A group of public research institutes runs small chip lines with wafer handling robots. Robot hands get bent, scratched or soiled, and the institutes want a replacement vacuum paddle, bought by framework tender. The paddle slides between two wafers in a cassette, lifts one by its back and carries it to a station. Any paddle from any delivery must fit any of the robots, and each requirement must be one that an inspector can measure.

The robots work in dry cleanroom air and pick up warm wafers. Nothing may flake or rub off onto them. The wrist, its screws, its seal and the vacuum supply stay as they are. This is a middle-priced spare: price counts, but after fit and cleanliness.

The maker is a sheet-metal and machining shop. It has no kiln, and works in batches too small to pay for moulds or dies.

| Need | Target or limit |
|---|---|
| Yearly volume | 200 |
| Wafer | 150 mm across, 0.675 mm thick, 0.03 kg |
| Cassette | slots 4.76 mm apart; at least 0.8 mm free above and below the paddle |
| Wrist | four M5 screws, 20 mm along by 28.5 mm across |
| Vacuum | 70 kPa below room pressure, from the middle of the screws; O-ring 10 x 1.5 mm in the wrist |
| Wafer's centre | at most 105 mm ahead of the middle of the screws |
| Overall size | at most 170 x 55 x 6 mm |
| Mass | at most 90 g |
| Droop at the tip, with wafer | at most 0.3 mm |
| Touch on a cassette shelf | 5 N at the tip, no lasting bend |
| Wafer must not slip | 8 m/s² along the reach, 3 m/s² across it |
| Flatness under the wafer | 0.1 mm |
| Wafer temperature | up to 200 °C |

## Design

**What the cassette gap allows**

Slots 4.76 mm apart, less a 0.675 mm wafer, leave 4.1 mm. With 0.8 mm free on both sides, the blade and its droop get 2.5 mm at most. I take a 2 mm blade, which leaves 1.04 mm a side and some room for droop and teaching errors.

The wafer weighs 0.29 N, so it hardly loads the blade. The heavy case is the 5 N touch at the tip.

**Holding the wafer**

Resting on the blade with a friction of 0.3, the wafer slips at 0.3 x 9.81 = 2.9 m/s². That misses both targets, so it needs suction. Clamps at the rim would need moving parts in the gap.

Four ports of 1.8 mm have 10.2 mm² between them. At 70 kPa they pull with 0.71 N. Along the reach the wafer then holds to 0.3 x (0.71 + 0.29) / 0.03 = 10 m/s².

Across the reach the ports' position matters. They sit 23 and 34.5 mm ahead of the step between blade and tang, and their middle is 47 mm behind the wafer's centre. A sideways jerk tries to swing the wafer about them. Taking moments there, 0.3 x (0.29 x 47 + 0.71 x 6.3) / (0.03 x 47) gives about 3.9 m/s². Ports under the wafer's centre would hold equally well in both directions, but would make the air channel and its cover 47 mm longer. The target across the reach is met without that, so I keep the short channel.

**A flat blade with a thick tang**

The wafer's centre lies 76 mm ahead of the step, with its rim 1 mm clear of the step's foot. The blade is 116 mm long, so its tip passes the wafer's centre by 40 mm. A blade that reached the far rim would be 151 mm long. With a 34 mm tang that makes 185 mm, over the 170 mm limit.

The blade is 50 mm wide, inside the 55 mm limit. A fork with a 20 mm slot would keep three-fifths of that width, bend more along the slot and leave no middle for the air channel.

One 2 mm plate from end to end would be simpler to make. At the front pair of screws, though, the bores and the air channel would leave it a second moment of about 12 mm⁴, against 21 mm⁴ where the blade narrows to the tang. An upward knock would bend it there at about half the force. A 5 mm tang moves the weakest section out to the foot of the step. The 3 mm step is on the wafer side, so the underside is one flat face.

The tang is 41 x 34 mm. A 10 mm washer on a centred rear screw ends just where the rounding of the tang's edge begins. The bores are 6 mm, which gives the M5 screws 0.5 mm of play a side to align the blade.

**Getting air through 2 mm**

A hose or tube along the blade would use up the free space. A hole drilled from the back of the tang would be 68.5 mm long. At 1 mm diameter it would pass only 0.8 mm² of air and wander easily in so thin a blade.

I mill a channel 8 mm wide into the underside and close it with a flush strip. The 2 mm is shared out as 0.5 mm of strip, 0.7 mm of air and 0.8 mm of roof under the wafer. The channel's 5.6 mm² is the narrowest point, against 10.2 mm² at the ports and 7.1 mm² at the 3 mm inlet.

The strip laps the metal by 5 mm all round the channel. Suction and the wrist's O-ring both press it onto this ledge, so neither tries to peel the glue. The ring crosses the open channel at one place, where the strip has to bridge 8 mm.

**Metal for a thin, warm cantilever**

The two pieces hold 17.2 cm³. Steel would weigh about 135 g, over the limit. Aluminium would be light, but it is a third less stiff than titanium and expands nearly three times as much. Alumina would weigh 67 g, be over three times as stiff and not conduct, but the shop can't fire it.

Titanium grade 2 gives 78 g, doesn't rust and can be ground flat. It stays bare, so there is no coat to flake onto a wafer or creep under a screw.

**Droop and knocks**

With a stiffness of 105 GPa and a second moment of 33 mm⁴, the blade's own weight lowers the tip by 0.03 mm and the wafer by 0.02 mm.

For the 5 N touch, I count the strip as carrying nothing. The moment at the foot of the step is 5 x 116 = 580 N mm. The shoulders narrow the section there to about 42 mm, which leaves 21 mm⁴, so the stress is 580 x 1.1 / 21 = 30 MPa. Doubled for the notch it is about 60 MPa. Yield is 275 MPa cold, and 60 MPa is still well below half of that, which I allow for a hot blade. The foot of the step has a 0.5 mm radius to ease the notch.

Tightened to about 1 N m, each screw clamps with roughly 1 kN. The touch adds 580 / 8.5 = 68 N if the front pair takes it alone, or 34 N a screw.

**Edges that meet wafers**

The last 5 mm of the blade slopes at 12 degrees to a tip 0.94 mm thick, which leads in under the wafer's rim. The leading edge is rounded, the long edges have 0.8 mm chamfers, and the tip's corners are clipped by 4 mm.

**Cutting 200 a year**

At this volume the paddle is milled from a laser-cut blank of 6 mm plate. Nearly two-thirds of the blank becomes chips. Bonding a thick pad onto 2 mm sheet would save that, but would put a joint at the root, where the bending is greatest.

The underside is cut first, while the vise can grip the stock that lies over the blade. The blank is then screwed flat to a plate, by the tang and a spare lug beyond the tip, and the blade is thinned. A third set-up finishes the top of the tang and cuts off the lug. Grinding brings the faces flat, tumbling breaks the remaining edges, and passivating removes iron left by the tools.

Milling asks for radii in the inside corners: 0.8 mm at the two shoulders and 4 mm or more in the channel and recess. The strip is laser-cut from 0.5 mm sheet, tumbled and passivated.

**Assembly and replacement**

The only bought item is a low-outgassing epoxy rated for 250 °C. The paddle has no cable or hose, since its air comes through the wrist.

1. Lay the paddle underside up and run a thin bead round the ledge, clear of the channel.
2. Drop in the strip. Its ends have different corner radii, so it can't go in backwards.
3. Wipe the seam and cure the strip face down on a flat plate, which sets it flush.
4. Check that all four ports draw, and that vacuum holds with them covered.

On the robot, the O-ring goes into the wrist and the tang onto its seat. Four screws with washers are fitted loosely, the blade is aligned, and the screws are tightened crosswise. The stations are then taught again. A bent paddle is replaced whole.

**Check against the brief**

- Yearly volume, 200: met by a route without moulds or dies.
- Wafer, 150 mm and 0.03 kg: met. It covers all four ports, at least 21 mm inside its rim.
- Free space: met, 0.99 mm at the drooping tip, with the blade level and centred in the gap. That leaves 0.19 mm for errors of teaching and flatness.
- Wrist screws, vacuum outlet and O-ring: met in size. The seal where the strip bridges the channel is to be tested.
- Any paddle on any robot, checked by measuring: not shown. The bores give the screws 0.5 mm of play a side, but tolerances on the bores' places, the blade's thickness and the strip's flushness must be set before the tender.
- Wafer's centre: met, 94.5 mm ahead of the screws' middle.
- Overall size: met, 150 x 50 x 5 mm.
- Mass: met, 78 g.
- Droop: met, 0.05 mm.
- 5 N touch: met, about 60 MPa at the notch.
- Slip: met by calculation, 10 m/s² along and 3.9 m/s² across. The friction is assumed and is to be tested.
- Flatness: to be tested after grinding.
- 200 °C: met on the epoxy's rating; the joint's life is to be tested.
- Cleanliness: open, since silicon can rub metal off the softer blade. Wafer backs are to be tested for titanium before release. If any shows, the blade needs harder contact faces, which aren't in the model yet.
- Price: not costed.

The weak spots come with the metal and the thin blade. The 5 N touch bends the tip by about 0.75 mm while it lasts, which uses most of the free space. A hand's push of 50 N takes the root past yield if the strip carries nothing, so the blade can be bent in handling. Titanium conducts, is softer than silicon and touches the wafer's back. The paddle does not suit steps that need insulation, metal-free contact or resistance to plasma. Whether any of the robots serve such steps is still to be asked of the institutes.

design.py (build123d, millimetres) builds the pieces and their assembly, and ends with product, the parts list, where each made piece names the folder of its shop programs. Its other words: bodies: what moves as one, the first standing still; joins: how the copies of a body hold; order: each copy with the way it comes from, and how far; stands: false if it is held, hung or bolted down; mounted: what a wall, door or bench holds; part_of: the larger machine; carries: the load of its use; yearly: how many are made in a year; spec: the ratings, loads, sizes and flows of such a product; tools: tool points with their payload.

FILE: design.py
"""Wafer paddle with a four-bolt tang: the vacuum hand of a wafer handling robot.

X runs from the tip to the tang with zero at the step, Y across from the centre line, Z up from the underside.
The paddle has no axis, drive or wire of its own; wrist, screws, O-ring, vacuum valve and motion belong to the host.
"""
import math

from build123d import *


MATERIAL = "titanium grade 2"
FINISH = "#cfcac1 bare titanium"

# Blade
BLADE_L = 116
BLADE_W = 50
BLADE_T = 2  # leaves 1 a side between 150 mm wafers in a cassette; sags 0.05 at the tip with one on it
TIP_CLIP = 4
BEVEL_L = 5
BEVEL_ANGLE = 12  # lead-in under the wafer's rim
SIDE_CHAMFER = 0.8

# Tang
TANG_L = 34
TANG_W = 41
TANG_T = 5  # one flat underside with the blade
TANG_CLIP = 3

# Bolt bores: 0.5 of play a side to align the blade on the wrist's four M5 screws
BORE_D = 6
BORE_X = 18.5
BORE_PITCH = (20, 28.5)

PORT_D = 1.8
PORT_X = -28.75
PORT_PITCH = (11.5, 5)

# Vacuum channel in the underside, from the middle of the bolts to the far ports
CHANNEL_W = 8
ROOF_T = 0.8  # between channel and wafer face
LEDGE_W = 5  # the cover strip's lap all round the channel

# Cover strip, flush with the underside
COVER_T = 0.5
COVER_RADII = (8, 4)  # at the ports and at the inlet, so that it goes in one way only
COVER_PLAY = 0.2  # a side in its recess
BOND_T = 0.1  # heat-cured, low-outgassing epoxy for 250 C; suction draws the joint shut
INLET_D = 3

# Edges
EDGE_R = 0.5  # round the top of the tang
CREST_R = 0.4  # along the top of the step
ROOT_R = 0.5  # at the foot of the step
NOSE_R = 0.3  # on the leading edge
CORNER_R = 0.6  # upright corners
SHOULDER_R = 0.8  # the cutter's radius between blade and tang
BORE_BREAK = 0.2  # upper mouths of the bolt bores
UNDER_BREAK = 0.3  # outline, bolt bores and recess on the underside

# Duty
WAFER_D = 150
WAFER_KG = 0.03
WAFER_GAP = 1  # from the wafer's rim to the step
VACUUM_BAR = 0.7  # below the room's pressure
TIP_LOAD = 5  # newtons: a touch on a cassette's shelf

TIP_T = BLADE_T - BEVEL_L * math.tan(math.radians(BEVEL_ANGLE))
WAFER_SEAT = [-WAFER_GAP - WAFER_D / 2, 0, BLADE_T]
PORT_FAR_X = PORT_X - PORT_PITCH[0] / 2
CHANNEL_L = BORE_X - PORT_FAR_X  # between the centres of its ends
CHANNEL_DEPTH = BLADE_T - ROOF_T
RECESS_DEPTH = COVER_T + BOND_T
COVER_W = CHANNEL_W + 2 * LEDGE_W
HALF_OUTLINE = [
    (-BLADE_L, BLADE_W / 2 - TIP_CLIP),
    (TIP_CLIP - BLADE_L, BLADE_W / 2),
    (0, BLADE_W / 2),
    (0, TANG_W / 2),
    (TANG_L - TANG_CLIP, TANG_W / 2),
    (TANG_L, TANG_W / 2 - TANG_CLIP),
]
OUTLINE = [(x, -y) for x, y in HALF_OUTLINE] + HALF_OUTLINE[::-1]
SHOULDERS = [(0, -TANG_W / 2), (0, TANG_W / 2)]


def cover_plan(inlet_x, play):
    """The cover strip's outline, grown by the play."""
    with BuildSketch() as plan:
        with Locations((inlet_x - CHANNEL_L / 2, 0)):
            Rectangle(CHANNEL_L + COVER_W + 2 * play, COVER_W + 2 * play)
        fillet(plan.vertices().group_by(Axis.X)[0], COVER_RADII[0] + play)
        fillet(plan.vertices().group_by(Axis.X)[-1], COVER_RADII[1] + play)
    return plan.sketch


def make_paddle():
    with BuildPart() as paddle:
        # Plate of the tang's thickness, with four clipped corners and two shoulders
        with BuildSketch() as plan:
            Polygon(*OUTLINE, align=None)
            for corner in OUTLINE:
                fillet(plan.vertices().sort_by_distance(corner)[0], SHOULDER_R if corner in SHOULDERS else CORNER_R)
        extrude(amount=TANG_T)
        fillet(paddle.edges().group_by(Axis.Z)[-1], EDGE_R)
        chamfer(paddle.edges().group_by(Axis.Z)[0], UNDER_BREAK)

        # Side profile: nose, bevel, wafer face and step
        nose, root, crest = (-BLADE_L, TIP_T), (ROOT_R, BLADE_T), (ROOT_R, TANG_T)
        with BuildSketch(Plane.XZ) as side:
            Polygon((-BLADE_L, 0), (TANG_L, 0), (TANG_L, TANG_T), crest, root, (BEVEL_L - BLADE_L, BLADE_T), nose,
                    align=None)
            for corner, r in ((nose, NOSE_R), (root, ROOT_R), (crest, CREST_R)):
                fillet(side.vertices().sort_by_distance(corner)[0], r)
        extrude(amount=BLADE_W, both=True, mode=Mode.INTERSECT)

        # Chamfers along the blade's long edges
        with BuildSketch(Plane.YZ):
            with Locations((0, BLADE_T)), GridLocations(BLADE_W, 0, 2, 1):
                RegularPolygon(SIDE_CHAMFER, 4)
        extrude(amount=-BLADE_L, mode=Mode.SUBTRACT)

        # Bolt bores, broken at both mouths
        with Locations((BORE_X, 0, TANG_T)), GridLocations(*BORE_PITCH, 2, 2):
            Hole(BORE_D / 2)
        mouths = paddle.edges(Select.LAST).filter_by(GeomType.CIRCLE).group_by(Axis.Z)
        chamfer(mouths[-1], BORE_BREAK)
        chamfer(mouths[0], UNDER_BREAK)

        # Recess for the cover strip; its lead-in takes the spare glue
        extrude(cover_plan(BORE_X, COVER_PLAY), amount=RECESS_DEPTH, mode=Mode.SUBTRACT)
        chamfer(paddle.edges(Select.LAST).group_by(Axis.Z)[0], UNDER_BREAK)

        # Vacuum channel, and the suction ports through its roof
        with BuildSketch():
            with Locations((BORE_X - CHANNEL_L / 2, 0)):
                SlotCenterToCenter(CHANNEL_L, CHANNEL_W)
        extrude(amount=CHANNEL_DEPTH, mode=Mode.SUBTRACT)
        with Locations((PORT_X, 0, BLADE_T)), GridLocations(*PORT_PITCH, 2, 2):
            Hole(PORT_D / 2)
    return paddle.part


def make_cover_strip():
    with BuildPart() as strip:
        # Thin sheet with the inlet at its origin
        extrude(cover_plan(0, 0), amount=COVER_T)
        Hole(INLET_D / 2)
    return strip.part


if __name__ == "__main__":
    paddle = make_paddle()
    cover_strip = make_cover_strip()
    assembly = Compound(children=[
        Location((0, 0, 0)) * paddle,  # Paddle-1
        Location((BORE_X, 0, 0)) * cover_strip,  # Cover strip-1
    ])

product = {
    "name": "Wafer paddle with four-bolt tang",
    "yearly": 200,
    "part_of": "wafer handling robot",
    "pieces": {
        "Paddle": {"folder": "paddle", "material": MATERIAL, "finish": FINISH},
        "Cover strip": {"folder": "cover_strip", "material": MATERIAL, "finish": FINISH},
    },
    "bodies": {"paddle": ["Paddle-1", "Cover strip-1"]},
    "joins": [["Cover strip-1", "Paddle-1", "glue"]],  # cured on a flat plate, which sets the strip flush
    "order": [{"put": ["Paddle-1"]}, {"put": ["Cover strip-1"], "from": [0, 0, -1], "travel": 5}],
    "stands": False,
    "mounted": ["Paddle-1"],  # the wrist holds only the tang, and the blade hangs free
    "tools": [{"on": "Paddle-1", "at": WAFER_SEAT, "payload_kg": WAFER_KG}],
    "carries": [{"on": ["Paddle-1"], "newtons": WAFER_KG * 9.81}],
    "spec": {
        "size": [BLADE_L + TANG_L, BLADE_W, TANG_T],
        "grams": 78,
        "loads": [{"on": "Paddle-1", "newtons": TIP_LOAD, "way": [0, 0, -1], "at": [BEVEL_L - BLADE_L, 0, BLADE_T]}],
        "flows": [{"of": "air", "bar": -VACUUM_BAR, "in": [PORT_FAR_X, PORT_PITCH[1] / 2, BLADE_T - ROOF_T / 2],
                   "out": [BORE_X, 0, COVER_T / 2]}],
    },
}
